**Petrol survey drone: product brief**

**Who and why**
- Small surveying firms, quarry operators and technical colleges map land from the air. Battery drones land before a large site is covered.
- We want a petrol-driven fixed-wing survey drone on wheels, sold from our catalogue, ready to fly with the buyer's own camera.

**Use**
- Take-off and landing on farm tracks and mown grass up to 50 mm high.
- Outdoors in full sun, 0 to 40 °C, with petrol and oil about.
- It travels in an estate car and is rigged by one person with hand tools.

**Targets**
- Payload: 1.2 kg, camera and mount together
- Flight time: 75 minutes or more on one tank
- Full control up to 30 m/s; stall at 17 m/s or less with a full tank
- Manoeuvres to 4 g, landings to 3 g
- Span: 2.5 m at most; no piece longer than 1.8 m once taken apart
- Mass without fuel, camera included: 12 kg at most

**Must fit**
- Camera body 74 × 124 × 46 mm, lens 66 mm in diameter and 50 mm long, looking straight down. It has its own battery.
- The camera must come out without disturbing other equipment.

**Safety**
- Two independent ways to stop the engine: by hand from behind the propeller, and from the ground in flight.
- The tank is filled from outside.

**Making and cost**
- 120 a year.
- Works cost: 3,500 euros at most, without camera and ground station.
- We are a small model-aircraft and sheet-plastics workshop. We have no room or staff for resin lay-up, and no budget for hard moulds.

## Design

**What the flight asks for**

I budget 9.0 kg dry. With 2.7 litres of petrol (2.0 kg) that is 11.0 kg at take-off.

- **Wing, 4 g:** 11.0 × 9.81 × 4 / 2 = 216 N a side. Less about 41 N for the wing's own weight and 10 N carried by the cabin, I take 165 N, acting 450 mm out from the root.
- **Landing, 3 g:** with a fifth of the weight on the tail, each main wheel gets 130 N. I take 145 N.
- **Camera, 4 g:** 1.2 × 9.81 × 4 = 47 N.
- **Tailplane:** 25 N on each half at full elevator and 30 m/s.

**Getting the layout round tank, lens and propeller**

1. **High wing.** The wings' joiner must cross the cabin. In a low wing it would run through the tank bay or the lens's view. High up it passes just above the tank, and the wings stay clear of grass.

2. **Tank ahead, camera behind.** The tank's middle lies about 92 mm ahead of the empty balance point. Filling it moves the balance 2.0 × 92 / 11.0 = 17 mm forward, from 30% to about 25% of the chord. Exchanged, a full tank would move it aft, toward instability.

3. **Wing area.** A mean chord of 300 mm on a 2,200 mm span gives 0.66 m². At an assumed lift coefficient of 1.2, stall is √(2 × 108 / (1.225 × 0.66 × 1.2)) = 15 m/s.

4. **Tail wheel.** A nose wheel would need a long leg behind the propeller, on the bay that already carries the engine. Two 127 mm main wheels with axles 299 mm under the thrust line leave 121 mm under the 483 mm propeller with the tail up.

5. **Flat twin.** At 7,500 rpm one 28 g piston on a 12.5 mm crank needs 0.028 × 0.0125 × 785² = 216 N. In a single this shakes the camera. In the twin the two forces cancel and leave a couple of 2.6 N m over the 12 mm stagger. I buy a 40 cc engine of 2.7 kW. The 10-inch pitch gives 0.254 × 125 = 32 m/s at full speed. Rubber bushes carry the engine, and its bolts pass right through the firewall, so it stays on if the rubber tears.

**A body without resin or hard moulds**

6. **Formed skin on a plywood skeleton.** Injection moulds for 1.35 m shells can't be repaid by 120 aircraft a year at this cost. Vacuum forming needs only plugs. ASA stands sunlight; paint keeps petrol off it. The shells are 1.2 mm, the wing skins 0.9 mm and the tail skins 0.5 mm. Forming asks for open halves with draft, so the fuselage splits down its middle.

7. **Wood carries the loads.** Laser-cut birch plywood, 3 and 6 mm, locates itself by tenons and cross laps, which saves jigs. Free ASA grows 90 × 10⁻⁶ × 30 × 1,355 = 3.7 mm over the fuselage when 30 K warmer, so spruce longerons back its seams and restrain it.

**Wings that come off**

8. **Two panels on one tube.** A one-piece wing breaks the 1.8 m limit. A 25 × 21 mm carbon tube, 800 mm long, joins the halves. At 4 g it bends at 165 × 0.454 = 75 N m, or 97 MPa on 770 mm³; such tubes bear several hundred. The same tube in aluminium would weigh 312 g, against 180 g. A thumb screw inside the cabin holds each wing; its electrical plug mates as the wing slides home.

9. **Spar.** Beyond the joiner, two 12 × 4 mm spruce caps take over. There 117 N of spread lift acts at 352 mm: 41 N m over 34.5 mm between caps, or 25 MPa. Spruce takes about 40 MPa in compression. Between the spars, stringers leave the skin free over 32 mm at most, against wrinkles.

**Steering with one servo type**

10. **Five equal servos.** One type keeps buying and spares cheap. At 30 m/s (551 Pa) and an assumed hinge coefficient of 0.5, an aileron needs 551 × 0.55 × 0.062² × 0.5 = 0.58 N m; elevator and rudder need slightly less. A 2 N m servo with a 22 mm arm on a 27 mm horn gives 2.45 N m at stall and 0.8 N m at a third of that, its continuous rating.

11. **Elevator rod.** A 5 mm aluminium rod free over 835 mm buckles at 30 N; a stalled servo pushes 91 N. A slot in the cone frame leaves 437 mm free, which raises the limit to about 109 N if the rod can't move sideways there. The slot has play, so the bow that it allows must be worked out and a stalled push tested.

12. **Rudder and tail wheel.** One servo pulls both by steel cables. Springs in the tail wheel's cables soften knocks.

**Camera, electronics and engine stops**

13. **Camera.** It sits in an aluminium cradle on four rubber buffers. The avionics tray lies behind it, so it lifts straight out after hatch and clamp.

14. **Supply.** Two packs feed the regulator and either one carries servos and avionics. Five stalled servos draw 13 A, within its 15 A peak. A third pack feeds only the ignition.

15. **Stops.** A toggle on the cabin's right side cuts the ignition by hand. A separate cut-off opens by radio, and also if the autopilot dies.

16. **Routing.** Leads from the nose run aft outside the side plates, through cable ways in the frames. Spark leads stay ahead of the firewall. Petrol enters by a self-closing valve in the left side; the vent ends under the nose, but its hose passes only about 20 mm behind the left muffler: it must be led clear of the hot exhaust before release.

**How each family is made**

- Shells, hatch and skins: ASA, vacuum-formed, routed where they have openings, painted
- Frames, ribs, floor and trays: laser-cut plywood, varnished near petrol
- Longerons: laser-cut spruce; caps and stringers: sawn spruce; nose strips: spruce dowels
- Ailerons, elevator, rudder: spruce, routed to frames, under film
- Wing tips, servo mounts, window ring: printed ASA
- Main struts and braces: 5 mm spring wire, bent, bound and soft-soldered
- Spinner, standoffs: turned aluminium; strut saddles: milled aluminium
- Bought: engine, propeller, tank, wheels, servos, radios, packs, carbon tubes

**Order of assembly**

1. Join the plywood skeleton, bond it into the right shell and close the left over it.
2. Clamp on the landing gear; fit tail wheel and tail.
3. Bolt on the engine; fit throttle servo and tank through the hatch.
4. Fit rudder and elevator servos, window, cradle and avionics tray.
5. At the field: slide in the joiner and wings, turn the thumb screws, strap in the packs, clamp the camera, fit the propeller, close the hatch.

**Check against the brief**

- Span: met, 2.20 m. Longest piece: met, 1.63 m.
- Estate car: not shown. The body is 0.76 m wide across the tailplane; buyers must be asked for their load space.
- Dry mass: met on the 9.0 kg budget. A sum piece by piece comes to 10.15 kg, which also passes but raises flight loads by a tenth; to be weighed.
- Payload and camera size: room met; the mount at 4 g is to be tested.
- Stall: 15 m/s by calculation, 16 m/s at 10.15 kg dry; to be flown.
- Control at 30 m/s: torque is enough by calculation; to be flown.
- Flight time: estimated at 90 minutes; to be tested.
- 4 g: joiner and caps hold by calculation, also at 10.15 kg dry (about 110 and 28 MPa); a static test must follow.
- 3 g landing: to be tested. I estimate 650 MPa in the struts, and about 1,100 MPa after a 10 cm drop. The wire's grade must be chosen to match, and the soldered laps calculated.
- Grass: the propeller clears it, with 121 mm to the ground; a take-off run in 50 mm grass on a 60 mm tail wheel is to be tested, as are farm tracks.
- Rigging by one person: to be tried.
- Heat, sun and petrol: to be tested.
- Camera removal, two engine stops, outside filling: met.
- Cost: not costed. Forming plugs, self-locating plywood and one servo type serve it. Parts and hours at 120 a year must be added up against the 3,500 euros.

**Trade-offs and open points**

- The main wheels stand well ahead of the balance point. That guards against nosing over, but puts a fifth of the weight on the tail wheel.
- The flight packs sit in the nose for balance, closer to the ignition unit than the 200 mm I would like. Open: if sparks disturb the electronics with the engine running, a shield must go between.
- The autopilot's gel pads resonate at 37 Hz, which is 2,200 rpm, near idle. Open: idle must be set clear of it, or the pads changed.
- The tail cables clear the shells by only about 1 mm at full rudder. Open: the slots must be widened against chafing.

design.py (build123d, millimetres) builds the pieces and their assembly, and ends with product, the parts list, where each made piece names the folder of its shop programs. Its other words: bodies: what moves as one, the first standing still; joins: how the copies of a body hold; joints: a tree, each at 0 in the pose drawn; loops: pins that close a linkage; couples: gears, screws, belts and cables; rolls: how it runs on the floor; cables: drawn only; order: each copy with the way it comes from, and how far; show: about six seconds of the product at work; along: threaded on before the wire is fixed; yearly: how many are made in a year; spec: the ratings, loads, sizes and flows of such a product; drives: what moves each axis; tools: tool points with their payload; balances: it walks, flies, swims or balances. Part 1 of 4:

FILE: design.py
"""Gasoline fixed-wing survey drone: a high-wing tail-dragger with an uncowled flat twin.

Sizes are in the airframe's own frame: x toward the left wing, y aft from the firewall, z up from the thrust line.
STANCE sets that frame on its three wheels.
"""

import functools
import math

from build123d import *


# Stock and joints
PLY, THICK_PLY = 3, 6
BOND = 0.1  # glue line
PLAY = 0.2  # of a tenon in its mortise, filled by glue
SEAM = 0.09  # each shell stands this far off the parting
PILOT = 2.3  # for a 2.9 tapping screw
M3_CLEAR, M4_CLEAR, M5_CLEAR = 3.4, 4.5, 5.5
TEE_NUTS, TEE_FLANGE = {3: (9, 4, 2.9), 4: (15, 5.5, 5.9), 5: (17, 6.5, 5.9)}, 1.1  # by thread: flange, barrel, depth
TEE_HOLE = {d: sizes[1] for d, sizes in TEE_NUTS.items()}

WALL = 1.2
CABIN = 105  # half width
STERN = 1355
# Lines plan: station, half width, keel, crown, height of the shoulder, height of the bilge
LINES = [
    (0, 78, -68, 64, 38, 34),
    (100, CABIN, -98, 79, 36, 37),
    (200, CABIN, -115, 88, 28, 39),
    (300, CABIN, -117, 91, 19, 40),
    (440, CABIN, -117, 86, 25, 40),
    (610, CABIN, -115, 65, 38, 43),
    (900, 64, -111, 3, 38, 36),
    (1215, 30, -106, -59, 14, 15),
    (STERN, 21, -103, -66, 10, 12),
]
FAIR = 90  # the corners of the lines plan are faired over this length each way
FULLNESS, DRAFT = 0.75, 2.5
STATIONS = range(-45, STERN + 46, 45)
HATCH_HALF, HATCH_Y, HATCH_R, HATCH_GAP = 67.5, (24, 625), 10, 0.4
HATCH_SCREW_X, HATCH_SCREW_IN, BEAM_WIDE, BEAM_DEEP = 42, 8, 28, 8
RAIL_X, RAIL_DEEP, RAIL_Y = 50, 16, (46, 603)
HATCH_KNOB_Y, DRAIN_AT, DRAIN_D = 560, (14, 246), 7

# Plywood skeleton
FIREWALL = THICK_PLY + PLY
SIDE_X = 66  # inner face of a side plate
WING_FRAMES, CABIN_FRAME, CONE_FRAME, TAIL_FRAME = (252, 478), 643, 920, 1207
LAP_Z = -92  # where frames and side plates cross
KEEL_WIDE, KEEL_DEEP = 8, 10  # spruce longerons, which both shells lap onto along their seams
FLOOR_Z, FLOOR_FRONT, FLOOR_TENONS = -72, 132, (275, 395, 520, 600)
NOSE_TRAY_Z, NOSE_TRAY_END, NOSE_TRAY_TENONS = -55, 124, (64, 112)
TENON = 20
FIREWALL_TENONS, CABIN_FRAME_TENONS = (-20, 14), (-45, 10)
SIDE_WINDOWS = [(22, 106, -44, 6), (46, 130, 22, 46), (140, 240, -54, 56), (268, 340, -58, 20), (370, 465, -58, 10), (385, 465, 26, 62), (494, 615, -4, 34), (494, 625, -58, -26)]
SEAT_Y, SEAT_LOW = (180, 500), -44
CHANNEL_X, CHANNEL_Z, CHANNEL_WIDE, CHANNEL_HIGH = 85, (-28, 22), 18, 40  # cable ways beside the side plates
TRAY_Z, TRAY_Y, TRAY_SCREW_Y, LEDGE, LEDGE_HIGH = -10, (493, 641), (505, 578), 10, 6  # behind the camera, which lifts straight out
TANK_STOP_HIGH = 24

# Wing
SPAN, ROOT_CHORD, TIP_CHORD = 2200, 318, 282
ROOT_THICK, TIP_THICK, CAMBER, TRAILING = 0.14, 0.115, 0.02, 1.9
TRAILING_AT = (540, 35.5)  # the aircraft balances at 25% of the mean chord when full, and at 30% when empty
INCIDENCE, DIHEDRAL = 1, 1.3
SKIN, ROOT_GAP, RIM = 0.9, 1, 0.05
TIP_WIDE, TIP_WALL, TIP_SWEEP = 72, 1.4, 8
PANEL = SPAN // 2 - CABIN - ROOT_GAP - TIP_WIDE
RIBS = (145, 290, 367, 484, 670, PANEL - PLY / 2)
RIB_THICK = (PLY, THICK_PLY, PLY, PLY, PLY, PLY)  # the second takes the joiner's end load, 250 N at 4 g
SPAR_Y, CAP_WIDE, CAP_THICK, SPAR_FROM = -208, 12, 4, 6
# Stringers leave each skin free over 32 at most where it is flat, so that neither 4 g nor the sun wrinkles it
STRINGER_Y, STRINGER_WIDE, STRINGER_DEEP = [(-256, -227), (-168, -168), (-135, -135), (-102, -102)], 4, 5  # each at root and tip
NOSE_STRIP_D = (8, 6)  # dowels behind the skins' seam, inboard and outboard of the pitot tube
JOINER_AT, JOINER_D, JOINER_BORE, JOINER_LONG = (-228, 9.4), 25, 21, 800
SLEEVE_D, SLEEVE_LONG = 26.4, 297
WING_BOLT_AT, AIRSPEED_AT, WING_PLUG_AT, WING_PIN_AT = (-175, 5), (-149, 5), (-122, 5), (-90, 4)
AIRSPEED, WING_BOLT_LONG = (22, 8, 12), 50
GUIDE_D, GUIDE_WALL = 7.94, 1  # a tube leads each wing bolt from the cabin to the wing and keeps it there
PIN_D, PIN_LONG, PLUG_LONG, PLUG_HIGH = 6, 20, 22, 9
AILERON_FROM, AILERON_GAP, AILERON_CHORD, AILERON_THICK, AILERON_Z = 369, 1.5, 62, 16.6, 4
AILERON_LONG = PANEL - AILERON_FROM - 2 * AILERON_GAP
AILERON_X = (AILERON_FROM + PANEL) / 2
AILERON_HINGES = (-240, -80, 80, 240)
AILERON_SERVO_Y = -156
PITOT_X, PITOT_D, PITOT_OUT, PITOT_IN, STATIC_X = RIBS[3] + 4.6, 4, 70, 40, 5.5

# Tail
TAIL_Z, TAIL_CORE, TAIL_SPAR, TAIL_SKIN, TAIL_NOSE = -72, 8, 12, 0.5, 40
TAIL_THICK = TAIL_CORE + 2 * (BOND + TAIL_SKIN)
TAIL_STRIP_D, TAIL_STRIP_IN = 3, 4.5  # dowels behind the skins' seam
TAILPLANE_HALF, TAILPLANE_CHORD, TAIL_TIP_CHORD, TAIL_TIP = 364, 142, 90, 16
FIN_HIGH, FIN_CHORD = 245, 130
HARD_POINT = [(60, -TAIL_SPAR), (60, -20), (22, -52), (22, -98)]  # its left edge
TAIL_SCREWS = [(x, y) for x in (12, -12) for y in (-88, -40)]
FIN_POST_Y, FIN_POST_D, FIN_POST_BORE, FIN_POST_LONG, CARBON = -64, 8, 6, 200, 0.5
ELEVATOR_CHORD, ELEVATOR_MITRE, ELEVATOR_HINGES, ELEVATOR_ROD_X = 52, 10, (-280, -120, 120, 280), -45
ELEVATOR_LONG = 2 * (TAILPLANE_HALF + TAIL_TIP)
RUDDER_CHORD, RUDDER_FROM, RUDDER_MITRES, RUDDER_HINGES, RUDDER_HORNS = 85, 3, (25, -6), (14, 140, 230), (29, 37)
TAIL_SEAT_Z, TAIL_PLATE_Z, TAIL_PLATE_FROM = TAIL_Z - TAIL_THICK / 2, -86, 1278

# The bays' pitch, then each row's first middle and count; the wood round the horns stays solid
AILERON_BAYS, ELEVATOR_BAYS, RUDDER_BAYS = (80, (-200, 2), (120, 2)), (80, (-320, 3), (80, 4)), (90, (95, 2))
FRAME_RIB, FRAME_NOSE, FRAME_EDGE, BAY_R, FILM = 10, 11, 8, 5, 0.1

# Hinges, horns and links
HINGE_GAP, HINGE_HOLE, HINGE_LONG, BEVEL = 1.2, 4.8, 13, 35
HORN_THICK, HORN_EYE, HORN_FOOT, HORN_FLOOR, MORTISE = 3, (3, -27), (12, 28), 3, 3.175
ROD_D, ROD_SHORT_BY, ROD_TAP = 5, 36, 12
BALL_D, BALL_WIDE, EYE_D, EYE_WIDE, STUD, STUD_THREAD = 7.94, 6, 12, 4.5, 27, 15  # rod end M3
# Standard servo
SERVO_LONG, SERVO_WIDE, SERVO_EARS, SERVO_EAR, SERVO_UP, SERVO_DOWN = 40.4, 20, 54.5, 2.5, 10, 26.7
SERVO_HOLES, SERVO_AXIS, SERVO_SPLINE, SERVO_TOP = (49.5, 10), 10.1, 5.9, 16.6
ARM, ARM_THICK, INNER_ARM = 22, 3, 14
SERVO_STALL, SERVO_SPEED, SERVO_VOLTS, SERVO_AMPS = 2.0, 375, 6, 2.6
MOUNT_X, MOUNT_HALF, MOUNT_THICK, MOUNT_RISE = (-34, 28), 38, 2, 10.2
MOUNT_SCREWS = [(x, y) for x in (-26, 12) for y in (-31, 31)]
ELEVATOR_SERVO_Y, RUDDER_SERVO_Y, THROTTLE_SERVO_Y = 535, 617, 76
SERVO_PLATE_HALF, PLATE_SCREWS = 30, [(x, y) for x in (24, -24) for y in (582, 600)]  # ahead of the rear beam
ROD_SLOT_Y, ROD_SLOT_HIGH = (1020, 1128), 11
CABLE_SLOT, RUDDER_SLOT, STEERING_SLOT = 7, (24, 1062, 1122), (16.3, 1144, 1214)

# Landing gear
WHEEL_D, WHEEL_WIDE, HUB_D, HUB_WIDE, TRACK, AXLE_AT = 127, 50, 52, 36, 410, (100, -299)
STRUT_D, STRUT_R, STRUT_TOP, STRUT_KNEE, STRUT_AT = 5, 10, 81, 166, (80, -96)
GEAR_SLOPE, GEAR_BASE, STRUT_LAP = 9.5, 132, (42, 14)
BRACE_Z, BRACE_LAPS, SOLDER = -166, (35, 45), 0.05  # the braces are of the struts' wire, as the cross bar bends them
BAR_D, BAR_R, BAR_LAP = 3, 6, 24
BINDING, STRUT_BINDING, BAR_BINDING = 0.5, 22, 16  # the wire round each lap, and the lengths that it covers
SADDLE_X, SADDLE_WIDE, SADDLE_LONG, SADDLE_HIGH, SADDLE_CAP, SADDLE_SCREW, PINCH = 64, 14, 30, 21, 6, 9, 0.3
GEAR_PLATE_HALF, GEAR_PLATE_END = 78, 22
COLLAR_D, COLLAR_WIDE, END_PLAY = 12, 6, 0.2
TAIL_WHEEL_D, TAIL_WHEEL_WIDE, TAIL_HUB_D, TAIL_AXLE_AT = 60, 20, 26, (1358, -182)
POST_D, POST_Y, POST_R, FORK_X, FORK_Z = STRUT_D, 1330, 10, -27, (-138, -158)
FLAT_DEEP, FLAT_LONG = 0.4, 3.2  # for the tiller's set screw
BUSH_D, BUSH_FLANGE, BUSH_NECK, BUSH_BELOW, BUSH_ABOVE, BUSH_CUP, BUSH_FLOOR = 16, (20, 2), 9, 22.5, 15, 13, 5
TILLER, TILLER_THICK, TILLER_EYE = 17, 6.35, 3.2
SPRING_WIRE, SPRING_D, SPRING_FREE, SPRING_FITTED = 1.2, 10, 31, 35  # steering springs, inside their loops

# Engine: a 40 cc two-stroke flat twin
ISOLATOR_D, ISOLATOR_HIGH, ISOLATOR_SQUEEZE, ISOLATOR_NECK = 20, 4, 0.6, 13  # a rubber bush on each face of the firewall
STANDOFF_D, STANDOFF_LONG, STANDOFF_SPIGOT, ENGINE_WASHER = 14, 31, 9, 1.2
ENGINE_HOLES, LUG = (60, 72), 5
ENGINE_Y = -(ISOLATOR_HIGH + STANDOFF_LONG)
BORE, STROKE, CONROD = 32, 25, 44
CRANK_Y, STAGGER, CASE_D, FINS_D, HEAD_X = -70, 6, 54, 62, 92
MAIN_BEARINGS = (-53, -95, -117)  # 6001: 12 x 28 x 8
HUB_Y, PROP_HUB_D, PILOT_D, BOLT_CIRCLE = -135, 44, 10, 29
THROTTLE_AT, THROTTLE_ROD_X = (-66, 72), 21
EXHAUST_X, EXHAUST_Z, EXHAUST_SCREW, MUFFLER_HIGH, TAIL_PIPE = 50, -32, 13, 24, 50
PROP_D, PROP_PITCH, PROP_THICK, PROP_ANGLE = 483, 254, 20, 32
BLADE = [(16, 30, 15), (44, 30, 13), (72, 35, 10), (100, 39, 8), (128, 39, 7), (156, 38, 6), (184, 34, 5), (212, 28, 3.6), (PROP_D / 2, 18, 2.2)]  # radius, chord, thickness
SPINNER_D, SPINNER_LONG, SPINNER_SKIRT, SPINNER_WALL, SPINNER_SEAT, SPINNER_ROOM = 70, 60, 18, 2, 54, 44
BACKPLATE, BACKPLATE_RIM, BLADE_SLOT, WASHER_THICK = 4, 2, (36, 24), 4
FILTER_AT, FILTER_SCREWS = (-59, 43), [(-57, 16), (-46, 16)]
HOSE_D, NIPPLE_D = 6.4, 4  # petrol hose 3.2 x 6.4
GROMMET_HOLE, GROMMETS = 10, [(-10, 32), (10, -38), (-10, -38)]  # feed, vent and the ignition's supply

# Equipment
TANK, TANK_Y, TANK_WALL, TANK_R, TANK_NECK_Z, TANK_STRAPS, CLUNK_Y = (122, 226, 104), 238, 1.5, 12, -28, (170, 331), 312
FILLER_AT, FILLER_D, FILLER_HOLE = (195, 42), 10, 10.4  # in the left side: the tank is filled from outside
PACK, PACK_X, PACK_Y = (25, 47, 96), 51, (40, 88)  # upright, so that they lift out through the hatch
MODEM, RECEIVER, REGULATOR, IGNITION, CUT_OFF = (30, 50, 12), (26, 46, 14), (36, 58, 16), (62, 42, 24), (25, 40, 12)
MODEM_AT, RECEIVER_AT, REGULATOR_AT = (-6, 614), (-42, 614), (34, 608)
STRAP_WIDE, STRAP_THICK, PAD, GEL = 16, 2, (44, 22, 2), 8
TANK_Z, TANK_PAD_X = FLOOR_Z + PAD[2], 28
CAMERA, CAMERA_Y, LENS_D, LENS_LONG = (74, 124, 46), 425, 66, 50
CRADLE, CRADLE_THICK, DAMPER_D, DAMPER_HIGH, DAMPER_AT, CLAMP_AT, CUSHION = (112, 126), 3.04, 15, 15, (46, 44), (43, 26), 3
CAMERA_POST = 50  # squeezes both cushions by a third
WINDOW_D, GLASS_D, GLASS_THICK, WINDOW_RING_D, WINDOW_SEAT_Z, LENS_HOLE = 70, 78, 3, 88, -111, 90
BOARD, BOARD_R, BOARD_HOLES, BOARD_AT, BOARD_THICK, SPACER = (52, 70), 3, (44, 62), (28, 534), 1.6, 5
BOARD_PLUGS = {"J1": (0, 28.5), **{f"J{k + 2}": (17, 10 * k - 20) for k in range(5)}, "J7": (-20, -2), "J8": (-2, -29)}  # supply, five servos, autopilot, shutter
AUTOPILOT, AUTOPILOT_AT, GEL_AT = (46, 82, 16), (-32, 540), (34, 66)
GPS_Y, GPS_D, GPS_BASE, GPS_HOLE, GPS_LEAD_X, COPPER = 725, 54, 64, 8, 12, 0.46
AERIAL_AT, AERIAL_HOLE, AERIAL_LONG = (12, 895), 7, 97
PANEL_AT, PANEL_SIZE, PANEL_THICK, PANEL_WINDOW, PANEL_SCREWS = (322, -14), (110, 46), 1.52, (84, 26), (98, 34)
SWITCH_Y, LAMP_Y = (-28, 24), -2

LOW = (Align.CENTER, Align.CENTER, Align.MIN)
HIGH = (Align.CENTER, Align.CENTER, Align.MAX)
X, Y, Z = Vector(1, 0, 0), Vector(0, 1, 0), Vector(0, 0, 1)


def tan(degrees):
    return math.tan(math.radians(degrees))


def steps(a, b, count):
    return [a + (b - a) * k / count for k in range(count + 1)]


def solve(f, target, a=0.0, b=1.0):
    """Where the steadily rising or falling f reaches target."""
    rising = f(b) > f(a)
    for _ in range(36):
        middle = (a + b) / 2
        a, b = (middle, b) if (f(middle) < target) == rising else (a, middle)
    return a


def corners(wide, long):
    return [(x * wide / 2, y * long / 2) for x in (1, -1) for y in (1, -1)]


def along(origin, z_dir, x_dir=None):
    return Plane(origin=origin, x_dir=x_dir, z_dir=z_dir).location


def point(place, *xyz):
    return (place * Pos(*xyz)).position


def both(places, even="x"):
    """The places, then the same ones on the right side, for a piece that is symmetric along its own axis `even`."""
    flip = lambda v: Vector(-v.X, v.Y, v.Z)
    planes = [Plane(place) for place in places]
    return places + [along(flip(p.origin), flip(p.z_dir) * (-1 if even == "z" else 1), flip(p.x_dir) * (-1 if even == "x" else 1)) for p in planes]


def closed(*runs):
    """A face bounded by these curves and corner points, joined in turn by straight lines."""
    ends = [(run @ 0, run @ 1) if isinstance(run, Edge) else (Vector(run), Vector(run)) for run in runs]
    links = [Edge.make_line(a[1], b[0]) for a, b in zip(ends, ends[1:] + ends[:1]) if (a[1] - b[0]).length > 1e-6]
    return Face(Wire([*(run for run in runs if isinstance(run, Edge)), *links]))


def spline(points):
    return Edge.make_spline([Vector(p) for p in points], parameters=steps(0, 1, len(points) - 1))


def window(x0, x1, y0, y1, radius=0):
    """A rectangle by its edges."""
    with BuildSketch(mode=Mode.PRIVATE) as sketch:
        with Locations(((x0 + x1) / 2, (y0 + y1) / 2)):
            RectangleRounded(abs(x1 - x0), abs(y1 - y0), radius) if radius else Rectangle(abs(x1 - x0), abs(y1 - y0))
    return sketch.sketch


# ---------------------------------------------------------------- Fuselage


@functools.cache
def lines(y, inset=0.0):
    """Half width, keel, crown, and the bottom and top of the flat side at station y, `inset` inside the skin."""

    def plan(at):
        k = min(max(sum(row[0] < at for row in LINES) - 1, 0), len(LINES) - 2)
        a, b = LINES[k], LINES[k + 1]
        return [u + (v - u) * (at - a[0]) / (b[0] - a[0]) for u, v in zip(a[1:], b[1:])]

    spots = steps(-1, 1, 36)
    weights = [1 + math.cos(math.pi * s) for s in spots]
    w, keel, crown, shoulder, bilge = (sum(v * k for v, k in zip(column, weights)) / sum(weights) for column in zip(*(plan(y + FAIR * s) for s in spots)))
    return w - inset, keel + inset, crown - inset, keel + bilge, crown - shoulder


def quarter(section, top):
    """Control points (x, z) of the shoulder or bilge, from the centre seam to the flat side."""
    w, keel, crown, low, high = section
    seam, side, fall = (crown, high, -w * tan(DRAFT)) if top else (keel, low, w * tan(DRAFT))
    return [(0, seam), (FULLNESS * w, seam + FULLNESS * fall), (w, side + FULLNESS * (seam + fall - side)), (w, side)]


def bezier(controls, t, k):
    return sum(c[k] * f for c, f in zip(controls, ((1 - t) ** 3, 3 * t * (1 - t) ** 2, 3 * t * t * (1 - t), t**3)))


def skin_z(x, y, inset, top=True):
    controls = quarter(lines(y, inset), top)
    return bezier(controls, solve(lambda t: bezier(controls, t, 0), abs(x)), 1)


def skin_x(y, z, inset):
    """Half width in the bilge."""
    controls = quarter(lines(y, inset), False)
    return bezier(controls, solve(lambda t: bezier(controls, t, 1), z), 0)


def curve(y, inset, top, side=1, outward=True):
    return Edge.make_bezier(*[Vector(side * x, y, z) for x, z in quarter(lines(y, inset), top)][:: 1 if outward else -1])


def shell_section(y):
    return closed(curve(y, 0, True), curve(y, 0, False, outward=False), curve(y, WALL, False), curve(y, WALL, True, outward=False))


def arch(y, outer, inner, top=True):
    """Section of a band across the back or the belly, between two insets."""
    return closed(curve(y, outer, top, -1, False), curve(y, outer, top), curve(y, inner, top, 1, False), curve(y, inner, top, -1))


def frame_outline(y, thick):
    """What fits inside the shells from station y over this thickness."""
    a, b = lines(y, WALL + BOND), lines(y + thick, WALL + BOND)
    section = [pick(u, v) for pick, u, v in zip((min, max, min, max, min), a, b)]
    run = lambda top, side, order: Edge.make_bezier(*[Vector(side * x, z) for x, z in quarter(section, top)][::order])
    return closed(run(False, 1, 1), run(True, 1, -1), run(True, -1, 1), run(False, -1, -1))


def keel_z(y, top=False, deep=0.0):
    """A longeron's outer face, or so much deeper inside."""
    return skin_z(KEEL_WIDE / 2, y, WALL + BOND, top) + (-deep if top else deep)


def keel_notch(y, top=False):
    """Where a longeron crosses the frame at station y."""
    floor = (min if top else max)(keel_z(at, top, KEEL_DEEP + 0.05) for at in (y, y + PLY))
    return window(-KEEL_WIDE / 2 - BOND, KEEL_WIDE / 2 + BOND, floor, 130 if top else -130)


def plate_outline(y0, y1, z):
    """What fits between the bilges of the tail cone at height z."""
    edge = [(skin_x(y, z, WALL + BOND), y) for y in steps(y0, y1, 6)]
    return closed(spline(edge), spline([(-x, y) for x, y in edge[::-1]]))


ROOT = Pos(CABIN, *TRAILING_AT) * Rot(-INCIDENCE, 0, 0)
WING = ROOT * Pos(ROOT_GAP, 0, 0) * Rot(0, -DIHEDRAL, 0)
JOINER_YZ, WING_BOLT_YZ, WING_PLUG_YZ, WING_PIN_YZ = (tuple(point(ROOT, 0, *at))[1:] for at in (JOINER_AT, WING_BOLT_AT, WING_PLUG_AT, WING_PIN_AT))
GEAR = Pos(0, *STRUT_AT) * Rot(-GEAR_SLOPE, 0, 0)
SADDLE_HOLES = [(SADDLE_X, round(point(GEAR, 0, y, SADDLE_HIGH / 2).Y)) for y in (0, GEAR_BASE)]
SADDLE_HOLE = (SADDLE_WIDE + 3, SADDLE_LONG + 6, 3.5)
BUSH_HOLE = BUSH_FLANGE[0] + 2
TAIL_STEP = (TAIL_FRAME + PLY, TAIL_SEAT_Z - PLAY)
ROD_SLOT_Z = -78
SHELF_Z = THROTTLE_AT[1] - 2 * ARM - MOUNT_RISE - MOUNT_THICK
SHELF_BAR = (PACK_Y[1] + PACK[1] / 2 + 0.5, NOSE_TRAY_END)
TANK_FRONT, TANK_STOP_Y = TANK_Y - TANK[1] / 2, TANK_Y + TANK[1] / 2 + 0.5
TANK_STOP_TENON = (FLOOR_Z + TANK_STOP_HIGH / 2, FLOOR_Z + TANK_STOP_HIGH)
STRAP_SLOT = (STRAP_THICK + 1, STRAP_WIDE + 2)


@functools.cache
def half_shell():
    """The left half of the fuselage, with the openings that both halves have."""
    with BuildPart() as shell:
        loft([shell_section(y) for y in STATIONS])
        with Locations((SEAM, BOND, 0)):
            Box(2 * CABIN, STERN - 2 * BOND, 300, align=(Align.MIN, Align.MIN, Align.CENTER), mode=Mode.INTERSECT)
        with BuildSketch(Plane.XY.offset(20)):
            add(window(-HATCH_HALF, HATCH_HALF, *HATCH_Y, HATCH_R))
        extrude(amount=80, mode=Mode.SUBTRACT)
        with BuildSketch(Plane.XY.offset(-60)):  # rudder cable
            add(window(RUDDER_SLOT[0] - CABLE_SLOT / 2, RUDDER_SLOT[0] + CABLE_SLOT / 2, *RUDDER_SLOT[1:], 3.3))
        extrude(amount=50, mode=Mode.SUBTRACT)
        with BuildSketch(Plane.XY.offset(-70)):
            with Locations(*SADDLE_HOLES):
                RectangleRounded(*SADDLE_HOLE)
            with Locations((0, CAMERA_Y)):
                Circle(WINDOW_D / 2)
            with Locations(DRAIN_AT):
                Circle(DRAIN_D / 2)
        extrude(amount=-60, mode=Mode.SUBTRACT)
        with BuildSketch(Plane.XY.offset(-92)):  # steering cable and tail wheel
            add(window(STEERING_SLOT[0] - CABLE_SLOT / 2, STEERING_SLOT[0] + CABLE_SLOT / 2, *STEERING_SLOT[1:], 3.3))
            with Locations((0, POST_Y)):
                Circle(BUSH_HOLE / 2)
        extrude(amount=-30, mode=Mode.SUBTRACT)
        with BuildSketch(Plane.YZ.offset(-1)):  # the step that the tailplane lies in
            add(window(TAIL_STEP[0], STERN + 10, TAIL_STEP[1], 0))
        extrude(amount=50, mode=Mode.SUBTRACT)
        with BuildSketch(Plane.YZ.offset(CABIN - 10)):
            for at, d in ((JOINER_YZ, JOINER_D + 0.6), (WING_BOLT_YZ, 7), (WING_PIN_YZ, 7)):
                with Locations(at):
                    Circle(d / 2)
            with Locations(WING_PLUG_YZ):
                RectangleRounded(PLUG_LONG, PLUG_HIGH, 3.3)
        extrude(amount=20, mode=Mode.SUBTRACT)
    return shell.part


def make_left_shell():
    with BuildPart() as shell:
        add(half_shell())
        with Locations(along((CABIN, *FILLER_AT), X)):
            Cylinder(FILLER_HOLE / 2, 10, mode=Mode.SUBTRACT)
        with Locations((*AERIAL_AT, skin_z(*AERIAL_AT, 0))):
            Cylinder(AERIAL_HOLE / 2, 10, mode=Mode.SUBTRACT)
    return shell.part


def make_right_shell():
    with BuildPart() as shell:
        add(half_shell())
        with BuildSketch(Plane.YZ.offset(20)):
            with Locations(PANEL_AT):
                RectangleRounded(*PANEL_WINDOW, 4)
                with Locations(*corners(*PANEL_SCREWS)):
                    Circle(M3_CLEAR / 2)
            add(window(*ROD_SLOT_Y, ROD_SLOT_Z - ROD_SLOT_HIGH / 2, ROD_SLOT_Z + ROD_SLOT_HIGH / 2, 4))
        extrude(amount=CABIN, mode=Mode.SUBTRACT)
        with Locations((GPS_LEAD_X, GPS_Y, skin_z(GPS_LEAD_X, GPS_Y, 0))):
            Cylinder(GPS_HOLE / 2, 10, mode=Mode.SUBTRACT)
        mirror(about=Plane.YZ, mode=Mode.REPLACE)
    return shell.part


def on_back(x, y):
    """A place on the fuselage's back, square to the skin."""
    slope = lambda dx, dy: (skin_z(x + dx, y + dy, 0) - skin_z(x - dx, y - dy, 0)) / 2
    return along((x, y, skin_z(x, y, 0)), (-slope(1, 0), -slope(0, 1), 1))


HATCH_SCREWS = both([on_back(HATCH_SCREW_X, y) for y in (HATCH_Y[0] + HATCH_SCREW_IN, HATCH_Y[1] - HATCH_SCREW_IN)])
HATCH_KNOB, AERIAL = on_back(0, HATCH_KNOB_Y), on_back(*AERIAL_AT)
HATCH_STATIONS = [y for y in STATIONS if y < HATCH_Y[1] + 90]
BEAM_INSET = WALL + 0.12
INSERT_D, INSERT_LONG = 4, 4


def make_hatch():
    with BuildPart() as hatch:
        loft([arch(y, 0, WALL) for y in HATCH_STATIONS])
        with BuildSketch():
            add(window(HATCH_GAP - HATCH_HALF, HATCH_HALF - HATCH_GAP, HATCH_Y[0] + HATCH_GAP, HATCH_Y[1] - HATCH_GAP, HATCH_R))
        extrude(amount=100, mode=Mode.INTERSECT)
        with Locations(*HATCH_SCREWS):
            Cylinder(M3_CLEAR / 2, 8, mode=Mode.SUBTRACT)
        with Locations(HATCH_KNOB):
            Cylinder(M5_CLEAR / 2, 8, mode=Mode.SUBTRACT)
    return hatch.part


def make_hatch_rail():
    edge = [(y, skin_z(RAIL_X + PLY / 2, y, WALL + BOND)) for y in steps(*RAIL_Y, 24)]
    with BuildPart() as rail:
        extrude(closed(spline(edge), spline([(y, z - RAIL_DEEP) for y, z in edge[::-1]])), PLY / 2, both=True)
    return rail.part


BEAM_Y = (HATCH_Y[0] + 3, HATCH_Y[1] - 3)


def hatch_beam(end):
    """Lies half under the shells and half under the hatch, and holds two inserts."""
    y = BEAM_Y[end]
    with BuildPart() as beam:
        loft([arch(at, BEAM_INSET, BEAM_INSET + BEAM_DEEP) for at in steps(y - BEAM_WIDE / 2, y + BEAM_WIDE / 2, 3)])
        Box(2 * (SIDE_X - BOND), 2 * STERN, 300, mode=Mode.INTERSECT)
        with Locations(*HATCH_SCREWS[end::2]):
            Cylinder(INSERT_D / 2, 30, mode=Mode.SUBTRACT)
    return beam.part


def make_front_beam():
    return hatch_beam(0)


def make_rear_beam():
    return hatch_beam(1)


def longeron(y0, y1, top=False):
    edge = lambda deep: [(y, keel_z(y, top, deep)) for y in steps(y0, y1, 30)]
    with BuildPart() as strip:
        extrude(closed(spline(edge(0)), spline(edge(KEEL_DEEP)[::-1])), KEEL_WIDE / 2, both=True)
    return strip.part


def make_front_keel():
    return longeron(FIREWALL + BOND, CAMERA_Y - WINDOW_RING_D / 2 - 0.5)


def make_rear_keel():
    return longeron(CAMERA_Y + WINDOW_RING_D / 2 + 0.5, POST_Y - BUSH_HOLE / 2 - 2)


def make_backbone():
    return longeron(BEAM_Y[1] + BEAM_WIDE / 2 + BOND, TAIL_FRAME - BOND, top=True)


def firewall_holes():
    with BuildSketch(mode=Mode.PRIVATE) as holes:
        with Locations(*corners(*ENGINE_HOLES)):
            Circle(ISOLATOR_NECK / 2)
        with Locations(*[(side * (IGNITION[0] + STRAP_THICK) / 2, 0) for side in (1, -1)]):
            Rectangle(0.75 * THICK_PLY, STRAP_SLOT[1])
        with Locations(*GROMMETS):
            Circle(GROMMET_HOLE / 2)
        with Locations((THROTTLE_ROD_X, THROTTLE_AT[1] - ARM)):
            Circle(6)
    return holes.sketch


def make_firewall():
    with BuildPart() as firewall:
        with BuildSketch():
            add(frame_outline(0, THICK_PLY))
            add(firewall_holes(), mode=Mode.SUBTRACT)
        extrude(amount=THICK_PLY / 2, both=True)
        with Locations(*FILTER_SCREWS):
            Hole(PILOT / 2)
    return firewall.part


def make_doubler():
    with BuildPart() as doubler:
        with BuildSketch():
            add(frame_outline(THICK_PLY, PLY))
            add(firewall_holes(), mode=Mode.SUBTRACT)
            with Locations(*[(side * (SIDE_X + PLY / 2), z) for side in (1, -1) for z in FIREWALL_TENONS]):
                Rectangle(PLY + PLAY, TENON + PLAY, mode=Mode.SUBTRACT)
            with Locations((0, SHELF_Z - PLY / 2)):
                Rectangle(2 * TENON + PLAY, PLY + PLAY, mode=Mode.SUBTRACT)
            with Locations(*FILTER_SCREWS):
                Circle(M3_CLEAR / 2, mode=Mode.SUBTRACT)
        extrude(amount=PLY / 2, both=True)
    return doubler.part


def make_side_plate():
    edge = lambda top: [(y, skin_z(SIDE_X + PLY, y, WALL + BOND, top)) for y in steps(FIREWALL, CABIN_FRAME, 36)]
    gear = Location(STRUT_AT, -GEAR_SLOPE)
    with BuildPart() as plate:
        with BuildSketch():
            add(closed(spline(edge(False)), spline(edge(True)[::-1])))
            with Locations(*[(FIREWALL, z) for z in FIREWALL_TENONS], *[(CABIN_FRAME, z) for z in CABIN_FRAME_TENONS]):
                Rectangle(2 * PLY, TENON)
            for edges in SIDE_WINDOWS:
                add(window(*edges, 10), mode=Mode.SUBTRACT)
            with Locations(JOINER_YZ):
                Circle((JOINER_D + PLAY) / 2, mode=Mode.SUBTRACT)
            with Locations(WING_BOLT_YZ):
                Circle((GUIDE_D + PLAY) / 2, mode=Mode.SUBTRACT)
            add(window(TANK_STOP_Y - BOND, TANK_STOP_Y + THICK_PLY + BOND, TANK_STOP_TENON[0] - BOND, TANK_STOP_TENON[1] + BOND), mode=Mode.SUBTRACT)
            with Locations(*[(y, FLOOR_Z - PLY / 2) for y in FLOOR_TENONS], *[(y, NOSE_TRAY_Z - PLY / 2) for y in NOSE_TRAY_TENONS]):
                Rectangle(TENON + PLAY, PLY + PLAY, mode=Mode.SUBTRACT)
            add(window(SHELF_BAR[0] - BOND, SHELF_BAR[1] + BOND, SHELF_Z + BOND, SHELF_Z - PLY - BOND), mode=Mode.SUBTRACT)
            for y in WING_FRAMES:
                add(window(y - BOND, y + PLY + BOND, LAP_Z, -130), mode=Mode.SUBTRACT)
            with Locations(gear):  # the gear plate's tenon, its two wide ends and their tee nuts
                with Locations((GEAR_BASE / 2, SADDLE_HIGH + THICK_PLY / 2)):
                    Rectangle(2 * TENON + PLAY, THICK_PLY + PLAY, mode=Mode.SUBTRACT)
                with Locations((0, SADDLE_HIGH + THICK_PLY), (GEAR_BASE, SADDLE_HIGH + THICK_PLY)):
                    Rectangle(2 * GEAR_PLATE_END + PLAY, 40, align=(Align.CENTER, Align.MAX), mode=Mode.SUBTRACT)
                    Rectangle(2 * SADDLE_SCREW + 17, 5, mode=Mode.SUBTRACT)
        extrude(amount=PLY / 2, both=True)
    return plate.part


def wing_frame(y):
    """A U that embraces the side plates, notched for the wing seats."""
    with BuildPart() as frame:
        with BuildSketch():
            add(frame_outline(y, PLY))
            add(window(-SIDE_X - PLY - BOND, SIDE_X + PLY + BOND, FLOOR_Z - PLY, 120), mode=Mode.SUBTRACT)
            add(keel_notch(y), mode=Mode.SUBTRACT)
            for side in (1, -1):
                add(window(side * (SIDE_X - BOND), side * (SIDE_X + PLY + BOND), LAP_Z, 0), mode=Mode.SUBTRACT)
                add(window(side * (CABIN - WALL - BOND - PLY), side * (CABIN + 5), SEAT_LOW - BOND, 120), mode=Mode.SUBTRACT)
                add(window(side * 10, side * 52, FLOOR_Z - 12, FLOOR_Z - 29, 8), mode=Mode.SUBTRACT)
                with Locations(*[(side * CHANNEL_X, z) for z in CHANNEL_Z]):
                    RectangleRounded(CHANNEL_WIDE, CHANNEL_HIGH, 6, mode=Mode.SUBTRACT)
        extrude(amount=PLY / 2, both=True)
    return frame.part


def make_front_frame():
    return wing_frame(WING_FRAMES[0])


def make_rear_frame():
    return wing_frame(WING_FRAMES[1])


def make_cabin_frame():
    with BuildPart() as frame:
        with BuildSketch():
            add(frame_outline(CABIN_FRAME, PLY))
            add(window(8 - SIDE_X, SIDE_X - 8, FLOOR_Z, 36, 12), mode=Mode.SUBTRACT)
            with Locations(*[(side * (SIDE_X + PLY / 2), z) for side in (1, -1) for z in CABIN_FRAME_TENONS]):
                Rectangle(PLY + PLAY, TENON + PLAY, mode=Mode.SUBTRACT)
            for side in (1, -1):
                add(window(side * 10, side * 48, FLOOR_Z - 12, FLOOR_Z - 28, 7), mode=Mode.SUBTRACT)
                add(keel_notch(CABIN_FRAME, side > 0), mode=Mode.SUBTRACT)
        extrude(amount=PLY / 2, both=True)
    return frame.part


def make_cone_frame():
    with BuildPart() as frame:
        with BuildSketch():
            add(frame_outline(CONE_FRAME, PLY))
            add(window(-36, 36, -92, -20, 12), mode=Mode.SUBTRACT)
            for top in (True, False):
                add(keel_notch(CONE_FRAME, top), mode=Mode.SUBTRACT)
            with Locations((ELEVATOR_ROD_X, -66)):  # guides the elevator rod
                SlotOverall(12, 7, rotation=90, mode=Mode.SUBTRACT)
        extrude(amount=PLY / 2, both=True)
    return frame.part


def make_tail_frame():
    with BuildPart() as frame:
        with BuildSketch():
            add(frame_outline(TAIL_FRAME, PLY))
            add(keel_notch(TAIL_FRAME), mode=Mode.SUBTRACT)
            with Locations((0, TAIL_SEAT_Z - THICK_PLY / 2)):
                Rectangle(TENON + PLAY, THICK_PLY + PLAY, mode=Mode.SUBTRACT)
        extrude(amount=PLY / 2, both=True)
    return frame.part


def make_stern_post():
    with BuildPart() as post:
        with BuildSketch():
            add(frame_outline(STERN - PLY, PLY))
            add(window(-30, 30, TAIL_SEAT_Z - THICK_PLY, 0), mode=Mode.SUBTRACT)
            with Locations((0, TAIL_PLATE_Z - THICK_PLY / 2)):
                Rectangle(TENON / 2 + PLAY, THICK_PLY + PLAY, mode=Mode.SUBTRACT)
        extrude(amount=PLY / 2, both=True)
    return post.part


def tail_post_holes():
    """The fin's post and the tail wheel's bush each bear in both the tail seat and the tail plate."""
    with BuildSketch(mode=Mode.PRIVATE) as holes:
        for y, d in ((STERN + FIN_POST_Y, FIN_POST_D), (POST_Y, BUSH_D)):
            with Locations((0, y)):
                Circle((d + PLAY) / 2)
    return holes.sketch


def make_tail_seat():
    with BuildPart() as seat:
        with BuildSketch():
            add(plate_outline(TAIL_FRAME + PLY, STERN, TAIL_SEAT_Z - THICK_PLY))
            add(window(-TENON / 2, TENON / 2, TAIL_FRAME, TAIL_FRAME + 2 * PLY))
            add(tail_post_holes(), mode=Mode.SUBTRACT)
            with Locations(*[(x, STERN + y) for x, y in TAIL_SCREWS]):
                Circle(TEE_HOLE[4] / 2, mode=Mode.SUBTRACT)
            with Locations((0, TAIL_FRAME + 28)):
                Circle(9, mode=Mode.SUBTRACT)
        extrude(amount=THICK_PLY / 2, both=True)
    return seat.part


def make_tail_plate():
    with BuildPart() as plate:
        with BuildSketch():
            add(plate_outline(TAIL_PLATE_FROM, STERN - PLY, TAIL_PLATE_Z - THICK_PLY))
            add(window(-TENON / 4, TENON / 4, STERN - 2 * PLY, STERN))
            add(tail_post_holes(), mode=Mode.SUBTRACT)
        extrude(amount=THICK_PLY / 2, both=True)
    return plate.part


def make_wing_seat():
    """Doubles the cabin side where the wing, the switch panel and the filler valve bear."""
    with BuildPart() as seat:
        with BuildSketch():
            add(closed((SEAT_Y[0], SEAT_LOW), (SEAT_Y[1], SEAT_LOW), spline([(y, lines(y)[4]) for y in steps(SEAT_Y[1], SEAT_Y[0], 10)])))
            for at, d in ((JOINER_YZ, JOINER_D + PLAY), (WING_BOLT_YZ, M5_CLEAR), (WING_PIN_YZ, PIN_D + PLAY), (FILLER_AT, FILLER_D + PLAY)):
                with Locations(at):
                    Circle(d / 2, mode=Mode.SUBTRACT)
            with Locations(Location(WING_PLUG_YZ, -INCIDENCE)):
                SlotOverall(PLUG_LONG + PLAY, PLUG_HIGH + PLAY, mode=Mode.SUBTRACT)
            with Locations(PANEL_AT):
                RectangleRounded(*PANEL_WINDOW, 4, mode=Mode.SUBTRACT)
                with Locations(*corners(*PANEL_SCREWS)):
                    Circle(TEE_HOLE[3] / 2, mode=Mode.SUBTRACT)
            add(window(SEAT_Y[0] + 10, WING_FRAMES[0] - 6, SEAT_LOW + 10, 26, 8), mode=Mode.SUBTRACT)
            add(window(386, WING_FRAMES[1] - 6, SEAT_LOW + 10, 22, 8), mode=Mode.SUBTRACT)
        extrude(amount=PLY / 2, both=True)
    return seat.part


def make_gear_plate():
    with BuildPart() as plate:
        with BuildSketch():
            add(window(-SIDE_X, SIDE_X, 0, GEAR_BASE))
            with Locations((0, GEAR_BASE / 2)):
                Rectangle(2 * (SIDE_X + PLY), 2 * TENON)
                with Locations((-29, 0), (29, 0)):
                    RectangleRounded(46, GEAR_BASE - 2 * GEAR_PLATE_END, 12, mode=Mode.SUBTRACT)
            with Locations((0, 0), (0, GEAR_BASE)):
                RectangleRounded(2 * GEAR_PLATE_HALF, 2 * GEAR_PLATE_END, 8)
                with Locations(*corners(2 * SADDLE_X, 2 * SADDLE_SCREW)):
                    Circle(TEE_HOLE[4] / 2, mode=Mode.SUBTRACT)
        extrude(amount=THICK_PLY / 2, both=True)
    return plate.part


BALL_X = SERVO_TOP + BALL_WIDE / 2  # from a servo's ears to the middle of its rod
ELEVATOR_MOUNT = Pos(ELEVATOR_ROD_X + BALL_X, ELEVATOR_SERVO_Y, FLOOR_Z + MOUNT_THICK) * Rot(0, 0, 180)
THROTTLE_MOUNT = Pos(THROTTLE_ROD_X - BALL_X, THROTTLE_SERVO_Y, SHELF_Z + MOUNT_THICK)
RUDDER_SERVO_MID = RUDDER_SERVO_Y + SERVO_AXIS - SERVO_LONG / 2
DAMPERS = [(x, CAMERA_Y + y) for x, y in corners(2 * DAMPER_AT[0], 2 * DAMPER_AT[1])]


def mount_holes(mount):
    return [tuple(point(mount, x, y, 0))[:2] for x, y in MOUNT_SCREWS]


def make_floor():
    with BuildPart() as floor:
        with BuildSketch():
            add(window(-SIDE_X, SIDE_X, FLOOR_FRONT, CABIN_FRAME))
            with Locations(*[(0, y) for y in FLOOR_TENONS]):
                Rectangle(2 * (SIDE_X + PLY), TENON)
            with Locations(*[(side * SIDE_X, y) for side in (1, -1) for y in TANK_STRAPS]):
                Rectangle(2 * SIDE_X - TANK[0] + 1, STRAP_SLOT[1], mode=Mode.SUBTRACT)
            for y0, y1 in ((190, 244), (262, 300)):
                add(window(-48, 48, y0, y1, 12), mode=Mode.SUBTRACT)
            add(window(22, 54, 502, 568, 10), mode=Mode.SUBTRACT)
            with Locations((0, CAMERA_Y)):
                Circle(LENS_HOLE / 2, mode=Mode.SUBTRACT)
            with Locations(*DAMPERS):
                Circle(M4_CLEAR / 2, mode=Mode.SUBTRACT)
            with Locations(*mount_holes(ELEVATOR_MOUNT), *PLATE_SCREWS):
                Circle(TEE_HOLE[3] / 2, mode=Mode.SUBTRACT)
            with Locations((0, RUDDER_SERVO_MID)):
                Rectangle(SERVO_WIDE + 1, SERVO_EARS + 4, mode=Mode.SUBTRACT)
        extrude(amount=PLY / 2, both=True)
    return floor.part


def make_tank_stop():
    with BuildPart() as stop:
        with BuildSketch():
            add(window(-SIDE_X, SIDE_X, FLOOR_Z, FLOOR_Z + TANK_STOP_HIGH))
            add(window(-SIDE_X - PLY, SIDE_X + PLY, *TANK_STOP_TENON))
        extrude(amount=THICK_PLY / 2, both=True)
    return stop.part


def make_servo_plate():
    """Comes out with the rudder servo on it."""
    with BuildPart() as plate:
        with BuildSketch():
            RectangleRounded(2 * SERVO_PLATE_HALF, SERVO_EARS + 12, 4)
            with Locations(*[(x, y - RUDDER_SERVO_MID) for x, y in PLATE_SCREWS]):
                Circle(M3_CLEAR / 2, mode=Mode.SUBTRACT)
            Rectangle(SERVO_WIDE + 0.5, SERVO_LONG + 0.5, mode=Mode.SUBTRACT)
        extrude(amount=THICK_PLY / 2, both=True)
        with Locations(*corners(*SERVO_HOLES[::-1])):
            Hole(PILOT / 2)
    return plate.part


def make_nose_tray():
    with BuildPart() as tray:
        with BuildSketch():
            add(window(-SIDE_X, SIDE_X, FIREWALL + 2, NOSE_TRAY_END))
            with Locations(*[(0, y) for y in NOSE_TRAY_TENONS]):
                Rectangle(2 * (SIDE_X + PLY), TENON)
            for side in (1, -1):  # straps
                with Locations(*[(side * SIDE_X, y) for y in PACK_Y]):
                    Rectangle(2 * (SIDE_X - PACK_X) - PACK[0] + 1, STRAP_SLOT[1], mode=Mode.SUBTRACT)
                with Locations(*[(side * (PACK_X - (PACK[0] + STRAP_THICK) / 2), y) for y in PACK_Y]):
                    Rectangle(*STRAP_SLOT, mode=Mode.SUBTRACT)
        extrude(amount=PLY / 2, both=True)
    return tray.part


def make_throttle_shelf():
    """Its two bars keep the packs from sliding fore and aft."""
    with BuildPart() as shelf:
        with BuildSketch():
            add(window(-34, 34, FIREWALL, SHELF_BAR[1]))
            add(window(-SIDE_X, SIDE_X, FIREWALL, PACK_Y[0] - PACK[1] / 2 - 0.5))
            add(window(-SIDE_X - PLY, SIDE_X + PLY, *SHELF_BAR))
            add(window(-TENON, TENON, THICK_PLY, FIREWALL))
            add(window(-17, 6, 18, 102, 6), mode=Mode.SUBTRACT)
            with Locations(*mount_holes(THROTTLE_MOUNT)):
                Circle(TEE_HOLE[3] / 2, mode=Mode.SUBTRACT)
        extrude(amount=PLY / 2, both=True)
    return shelf.part


TRAY_LONG, TRAY_MID = TRAY_Y[1] - TRAY_Y[0], sum(TRAY_Y) / 2
TRAY_SCREWS = [(side * (SIDE_X - LEDGE / 2), y - TRAY_MID) for side in (1, -1) for y in TRAY_SCREW_Y]


def make_ledge():
    with BuildPart() as ledge:
        Box(LEDGE, TRAY_LONG, LEDGE_HIGH, align=HIGH)
        with Locations(*[(0, y) for _, y in TRAY_SCREWS[:2]]):
            Hole(INSERT_D / 2)
    return ledge.part


def make_avionics_tray():
    with BuildPart() as tray:
        with BuildSketch():
            RectangleRounded(2 * SIDE_X - 0.6, TRAY_LONG, 4)
            with Locations(*TRAY_SCREWS):
                Circle(M3_CLEAR / 2, mode=Mode.SUBTRACT)
            with Locations((BOARD_AT[0], BOARD_AT[1] - TRAY_MID)):
                RectangleRounded(BOARD[0] - 16, BOARD[1] - 22, 8, mode=Mode.SUBTRACT)
                with Locations(*corners(*BOARD_HOLES)):
                    Circle(M3_CLEAR / 2, mode=Mode.SUBTRACT)
        extrude(amount=PLY / 2, both=True)
    return tray.part


# ---------------------------------------------------------------- Wing (x from the root, y from the trailing edge, z from the chord)


def chord(x):
    return ROOT_CHORD + (TIP_CHORD - ROOT_CHORD) * x / PANEL


def foil(x, side, s, inset=0.0):
    """(y, z) on the upper (side 1) or lower (-1) surface of a NACA four-digit section, s squared of the chord behind the nose."""
    depth = ROOT_CHORD * ROOT_THICK + (TIP_CHORD * TIP_THICK - ROOT_CHORD * ROOT_THICK) * x / PANEL

    def outer(t):
        u = t * t
        half = 5 * depth * (0.2969 * t - 0.126 * u - 0.3516 * u**2 + 0.2843 * u**3 - 0.1036 * u**4) + u * TRAILING / 2
        return (u - 1) * chord(x), side * half + 4 * CAMBER * u * (1 - u) * chord(x)

    (y, z), (y0, z0), (y1, z1) = outer(s), outer(s - 1e-4), outer(s + 1e-4)
    run = math.hypot(y1 - y0, z1 - z0)
    return y + side * inset * (z1 - z0) / run, z - side * inset * (y1 - y0) / run


def foil_z(x, y, side, inset=SKIN + BOND):
    return foil(x, side, solve(lambda s: foil(x, side, s, inset)[0], y, 0.05, 1), inset)[1]


def surface(x, side, inset):
    """Points of a skin's face from its rim at the nose to the trailing edge."""
    points = [Vector(x, *foil(x, side, s, inset)) for s in steps(0, 1, 20)]
    return [Vector(x, points[0].Y, side * RIM), *points[1:-1], Vector(x, 0, points[-1].Z)]


def sloped_plane(height, y, half, spots):
    """The plane that just clears a hollow surface over these x and over y plus and minus half: its height at y, and its slope."""
    slope = sum(height(x, y + half) - height(x, y - half) for x in spots) / (2 * half * len(spots))
    return max(height(x, y + d) - slope * d for x in spots for d in (-half, half)), math.degrees(math.atan(slope))


REAR_SPAR_Y = -AILERON_CHORD - HINGE_GAP  # its rear face
SERVO_X = AILERON_X + HORN_THICK / 2 - SERVO_TOP
SERVO_FRAME_X, SERVO_FRAME_HALF = (MOUNT_X[0] - 6, RIBS[4] - PLY / 2 - SERVO_X), MOUNT_HALF + 5
SERVO_Z, SERVO_SLOPE = sloped_plane(lambda x, y: foil_z(x, y, -1), AILERON_SERVO_Y, SERVO_FRAME_HALF, [SERVO_X + x for x in SERVO_FRAME_X])
AILERON_MOUNT = Pos(SERVO_X, AILERON_SERVO_Y, SERVO_Z) * Rot(SERVO_SLOPE, 0, 0)
SERVO_WINDOW = (SERVO_X + MOUNT_X[0] - 0.5, SERVO_X + MOUNT_X[1] + 0.5, AILERON_SERVO_Y - MOUNT_HALF - 0.5, AILERON_SERVO_Y + MOUNT_HALF + 0.5, 4.5)
AILERON_BAY = (AILERON_FROM, PANEL + 20, REAR_SPAR_Y, 20, 3.3)
PITOT_NOTCH = (PITOT_X - 3.5, PITOT_X + 3.5, -chord(PITOT_X) - 20, -chord(PITOT_X) + 3.5, 3.3)


def wing_skin(side, left):
    with BuildPart() as skin:
        loft([closed(spline(surface(x, side, 0)), spline(surface(x, side, SKIN)[::-1])) for x in (0, PANEL)], ruled=True)
        with BuildSketch():
            add(window(*AILERON_BAY))
            if side < 0:
                add(window(*SERVO_WINDOW))
            if left:
                add(window(*PITOT_NOTCH))
        extrude(amount=40, both=True, mode=Mode.SUBTRACT)
        if not left:
            mirror(about=Plane.YZ, mode=Mode.REPLACE)
    return skin.part


def make_left_upper_skin():
    return wing_skin(1, True)


def make_left_lower_skin():
    return wing_skin(-1, True)


def make_right_upper_skin():
    return wing_skin(1, False)


def make_right_lower_skin():
    return wing_skin(-1, False)


def tip_section(share, hollow=False):
    """The underside sweeps up to the upper surface as share goes from 0 to 1."""
    x, upper, lower = share * TIP_WIDE, [], []
    for s in steps(0.2, 0.92, 10) if hollow else steps(0, 1, 20):
        (y, top), (_, low) = foil(PANEL, 1, s), foil(PANEL, -1, s)
        y, wall = y * (1 - share * TIP_SWEEP / TIP_CHORD), TIP_WALL * hollow
        upper.append((x, y, top - wall))
        lower.append((x, y, low + share * max(top - low - 2, 0) * 0.96 + wall))
    return closed(spline(upper), spline(lower[::-1]))

def wing_tip(left):
    with BuildPart() as tip:
        loft([tip_section(0), tip_section(1)], ruled=True)
        loft([tip_section(-0.02, True), tip_section(0.92, True)], ruled=True, mode=Mode.SUBTRACT)
        if not left:
            mirror(about=Plane.YZ, mode=Mode.REPLACE)
    return tip.part


def make_left_tip():
    return wing_tip(True)


def make_right_tip():
    return wing_tip(False)


@functools.cache
def cap_line(side):
    """Height at the root and slope of a spar cap's outer face: straight, and just inside the skin."""
    inside = lambda x: min(side * foil_z(x, SPAR_Y + y, side) for y in (-CAP_WIDE / 2, CAP_WIDE / 2))
    slope = (inside(PANEL) - inside(0)) / PANEL
    return side * min(inside(x) - slope * x for x in steps(0, PANEL, 12)), side * slope


def cap_z(x, side):
    """The inner face of a spar cap."""
    height, slope = cap_line(side)
    return height + slope * x - side * CAP_THICK


def stringer_y(k, x):
    root, tip = STRINGER_Y[k]
    return root + (tip - root) * x / PANEL


@functools.cache
def stringer_line(k, side):
    """Height at the root, slope and roll of a stringer's outer face: straight, and just inside the skin."""
    half, skin = STRINGER_WIDE / 2, lambda x, off: foil_z(x, stringer_y(k, x) + off, side)
    roll = (skin(PANEL / 2, half) - skin(PANEL / 2, -half)) / STRINGER_WIDE
    inside = lambda x: min(side * (skin(x, off) - roll * off) for off in (-half, half))
    slope = (inside(PANEL) - inside(0)) / PANEL
    return side * min(inside(x) - slope * x for x in steps(0, PANEL, 12)), side * slope, roll


def stringer_place(k, side, x):
    """On the outer face: x along the stringer, z out of the wing."""
    height, slope, roll = stringer_line(k, side)
    heading = Vector(1, stringer_y(k, 1) - stringer_y(k, 0), slope).normalized()
    return along((x, stringer_y(k, x), height + slope * x), heading.cross(Vector(0, 1, roll)) * side, heading)


def nose_strip_at(k, x):
    """The middle of a nose strip, on the camber line."""
    back = NOSE_STRIP_D[k] / 2 + SKIN + BOND
    return Vector(x, back - chord(x), 4 * CAMBER * back)


def rib_outline(x, inset=SKIN + BOND):
    return closed(spline([foil(x, 1 if s >= 0 else -1, abs(s), inset) for s in steps(-0.975, 0.975, 40)]))


def rib_hole(x, y0, y1, rim=7):
    with BuildSketch(mode=Mode.PRIVATE) as hole:
        Polygon(*[(y, foil_z(x, y, side, rim)) for y, side in ((y0, -1), (y1, -1), (y1, 1), (y0, 1))], align=None)
        fillet(hole.vertices(), 3)
    return hole.sketch


def make_root_rib():
    with BuildPart() as rib:
        with BuildSketch():
            add(Pos(0, THICK_PLY / 2 * tan(DIHEDRAL)) * rib_outline(THICK_PLY))
            for at, d in ((JOINER_AT, SLEEVE_D + BOND), (WING_BOLT_AT, TEE_HOLE[5]), (WING_PIN_AT, PIN_D + BOND)):
                with Locations(at):
                    Circle(d / 2, mode=Mode.SUBTRACT)
            with Locations(WING_PLUG_AT):
                SlotOverall(PLUG_LONG + PLAY, PLUG_HIGH + PLAY, mode=Mode.SUBTRACT)
            with Locations(AIRSPEED_AT):  # with room for pliers above and below the sensor
                Rectangle(AIRSPEED[1] + PLAY, AIRSPEED[2] + 8, mode=Mode.SUBTRACT)
            add(rib_hole(0, 24 - ROOT_CHORD, JOINER_AT[0] - 24), mode=Mode.SUBTRACT)
        extrude(amount=THICK_PLY / 2, both=True)
    return rib.part


def make_rib(number):
    """Ribs 1 to 6, from the root out: notched for caps, stringers and nose strip, and crossing both spars at half depth"""
    x, thick = RIBS[number - 1], RIB_THICK[number - 1]
    edge = x + thick / 2
    with BuildPart() as rib:
        with BuildSketch():
            add(rib_outline(edge))
            for side in (1, -1):
                add(window(SPAR_Y - CAP_WIDE / 2 - BOND, SPAR_Y + CAP_WIDE / 2 + BOND, cap_z(edge, side) - side * 0.02, side * 40), mode=Mode.SUBTRACT)
                for k in range(len(STRINGER_Y)):
                    _, y, z = stringer_place(k, side, x).position
                    with Locations(Location((y, z), math.degrees(math.atan(stringer_line(k, side)[2])))):
                        Rectangle(STRINGER_WIDE + PLAY + stringer_y(k, thick) - stringer_y(k, 0), 2 * (STRINGER_DEEP + BOND), mode=Mode.SUBTRACT)
            strip = int(x > PITOT_X)
            _, y, z = nose_strip_at(strip, x)
            with Locations((y - 5, z)):
                SlotCenterToCenter(10 + chord(0) - chord(thick), NOSE_STRIP_D[strip] + PLAY, mode=Mode.SUBTRACT)
            add(window(SPAR_Y - PLY / 2 - BOND, SPAR_Y + PLY / 2 + BOND, AILERON_Z, 40), mode=Mode.SUBTRACT)
            add(window(REAR_SPAR_Y - THICK_PLY - BOND, REAR_SPAR_Y + BOND, AILERON_Z, 40), mode=Mode.SUBTRACT)
            if x > AILERON_FROM:
                add(window(REAR_SPAR_Y, 0, -40, 40), mode=Mode.SUBTRACT)
            if x < SLEEVE_LONG:
                with Locations((JOINER_AT[0], JOINER_AT[1] - (x + ROOT_GAP) * tan(DIHEDRAL))):
                    Circle((SLEEVE_D + PLAY + thick * tan(DIHEDRAL)) / 2, mode=Mode.SUBTRACT)
            if x < AILERON_FROM:
                add(rib_hole(edge, 18 - chord(x), stringer_y(0, x) - 8), mode=Mode.SUBTRACT)
            add(rib_hole(edge, SPAR_Y + 16, WING_PLUG_AT[0] + (6 if x < PITOT_X else -18), STRINGER_DEEP + 5), mode=Mode.SUBTRACT)
        extrude(amount=thick / 2, both=True)
    return rib.part


def make_spar_cap():
    with BuildPart() as cap:
        Box(PANEL - SPAR_FROM - 1, CAP_WIDE, CAP_THICK, align=(Align.MIN, Align.CENTER, Align.CENTER))
    return cap.part


# From and to, along the span. Two of the lower stringers stop at each side of the servo frame
STRINGER_RUN, INNER_RUN, OUTER_RUN = (SPAR_FROM, PANEL - 1), (SPAR_FROM, round(SERVO_X + SERVO_FRAME_X[0] - 0.5)), (RIBS[4] - 1, PANEL - 1)
NOSE_STRIP_RUNS = [(SPAR_FROM, RIBS[3] + 1), (round(PITOT_X + PITOT_D), PANEL - 1)]


def make_stringer(start, end):
    with BuildPart() as stringer:
        Box(end - start, STRINGER_WIDE, STRINGER_DEEP, align=(Align.MIN, Align.CENTER, Align.MAX))
    return stringer.part


def make_dowel(d, start, end):
    with BuildPart() as dowel:
        Cylinder(d / 2, end - start, align=LOW)
    return dowel.part


GUIDE_LONG = round(CABIN - WALL - 2 * BOND - PLY - SIDE_X, 1)


def make_bolt_guide():
    with BuildPart() as guide:
        Cylinder(GUIDE_D / 2, GUIDE_LONG, align=LOW)
        Hole(GUIDE_D / 2 - GUIDE_WALL)
    return guide.part


def make_spar_web():
    with BuildPart() as web:
        with BuildSketch():
            Polygon(*[(x, cap_z(x, side) - side * 0.05) for x, side in ((SPAR_FROM - 0.4, -1), (PANEL, -1), (PANEL, 1), (SPAR_FROM - 0.4, 1))], align=None)
            for x, thick in zip(RIBS, RIB_THICK):
                add(window(x - thick / 2 - BOND, x + thick / 2 + BOND, AILERON_Z, -30), mode=Mode.SUBTRACT)
            with Locations(*[(x, AILERON_Z + 0.5) for x in (520, 576, 632, 720, 790, 860)]):
                SlotOverall(42, 12, mode=Mode.SUBTRACT)
        extrude(amount=PLY / 2, both=True)
    return web.part


def make_rear_spar():
    edge = lambda side: [(x, side * min(side * foil_z(x, y, side) for y in (REAR_SPAR_Y, REAR_SPAR_Y - THICK_PLY))) for x in steps(SPAR_FROM - 0.6, PANEL, 6)]
    with BuildPart() as spar:
        with BuildSketch():
            add(closed(spline(edge(-1)), spline(edge(1)[::-1])))
            for x, thick in zip(RIBS, RIB_THICK):
                add(window(x - thick / 2 - BOND, x + thick / 2 + BOND, AILERON_Z, -30), mode=Mode.SUBTRACT)
            with Locations(*[(AILERON_X + x, AILERON_Z) for x in AILERON_HINGES]):
                Circle(HINGE_HOLE / 2, mode=Mode.SUBTRACT)
        extrude(amount=THICK_PLY / 2, both=True)
    return spar.part


def make_servo_frame():
    with BuildPart() as frame:
        with BuildSketch():
            add(window(*SERVO_FRAME_X, -SERVO_FRAME_HALF, SERVO_FRAME_HALF))
            add(window(-SERVO_DOWN - 3, SERVO_TOP + 8, -23, 23, 3), mode=Mode.SUBTRACT)
            add(window(-13, 7, -30.5, 30.5, 2), mode=Mode.SUBTRACT)
            with Locations(*MOUNT_SCREWS):
                Circle(TEE_HOLE[3] / 2, mode=Mode.SUBTRACT)
        extrude(amount=PLY / 2, both=True)
    return frame.part


def make_carbon_tube(d, bore, length):
    with BuildPart() as tube:
        Cylinder(d / 2, length)
        chamfer(tube.edges().filter_by(GeomType.CIRCLE), (d - bore) / 5)
        Hole(bore / 2)
    return tube.part
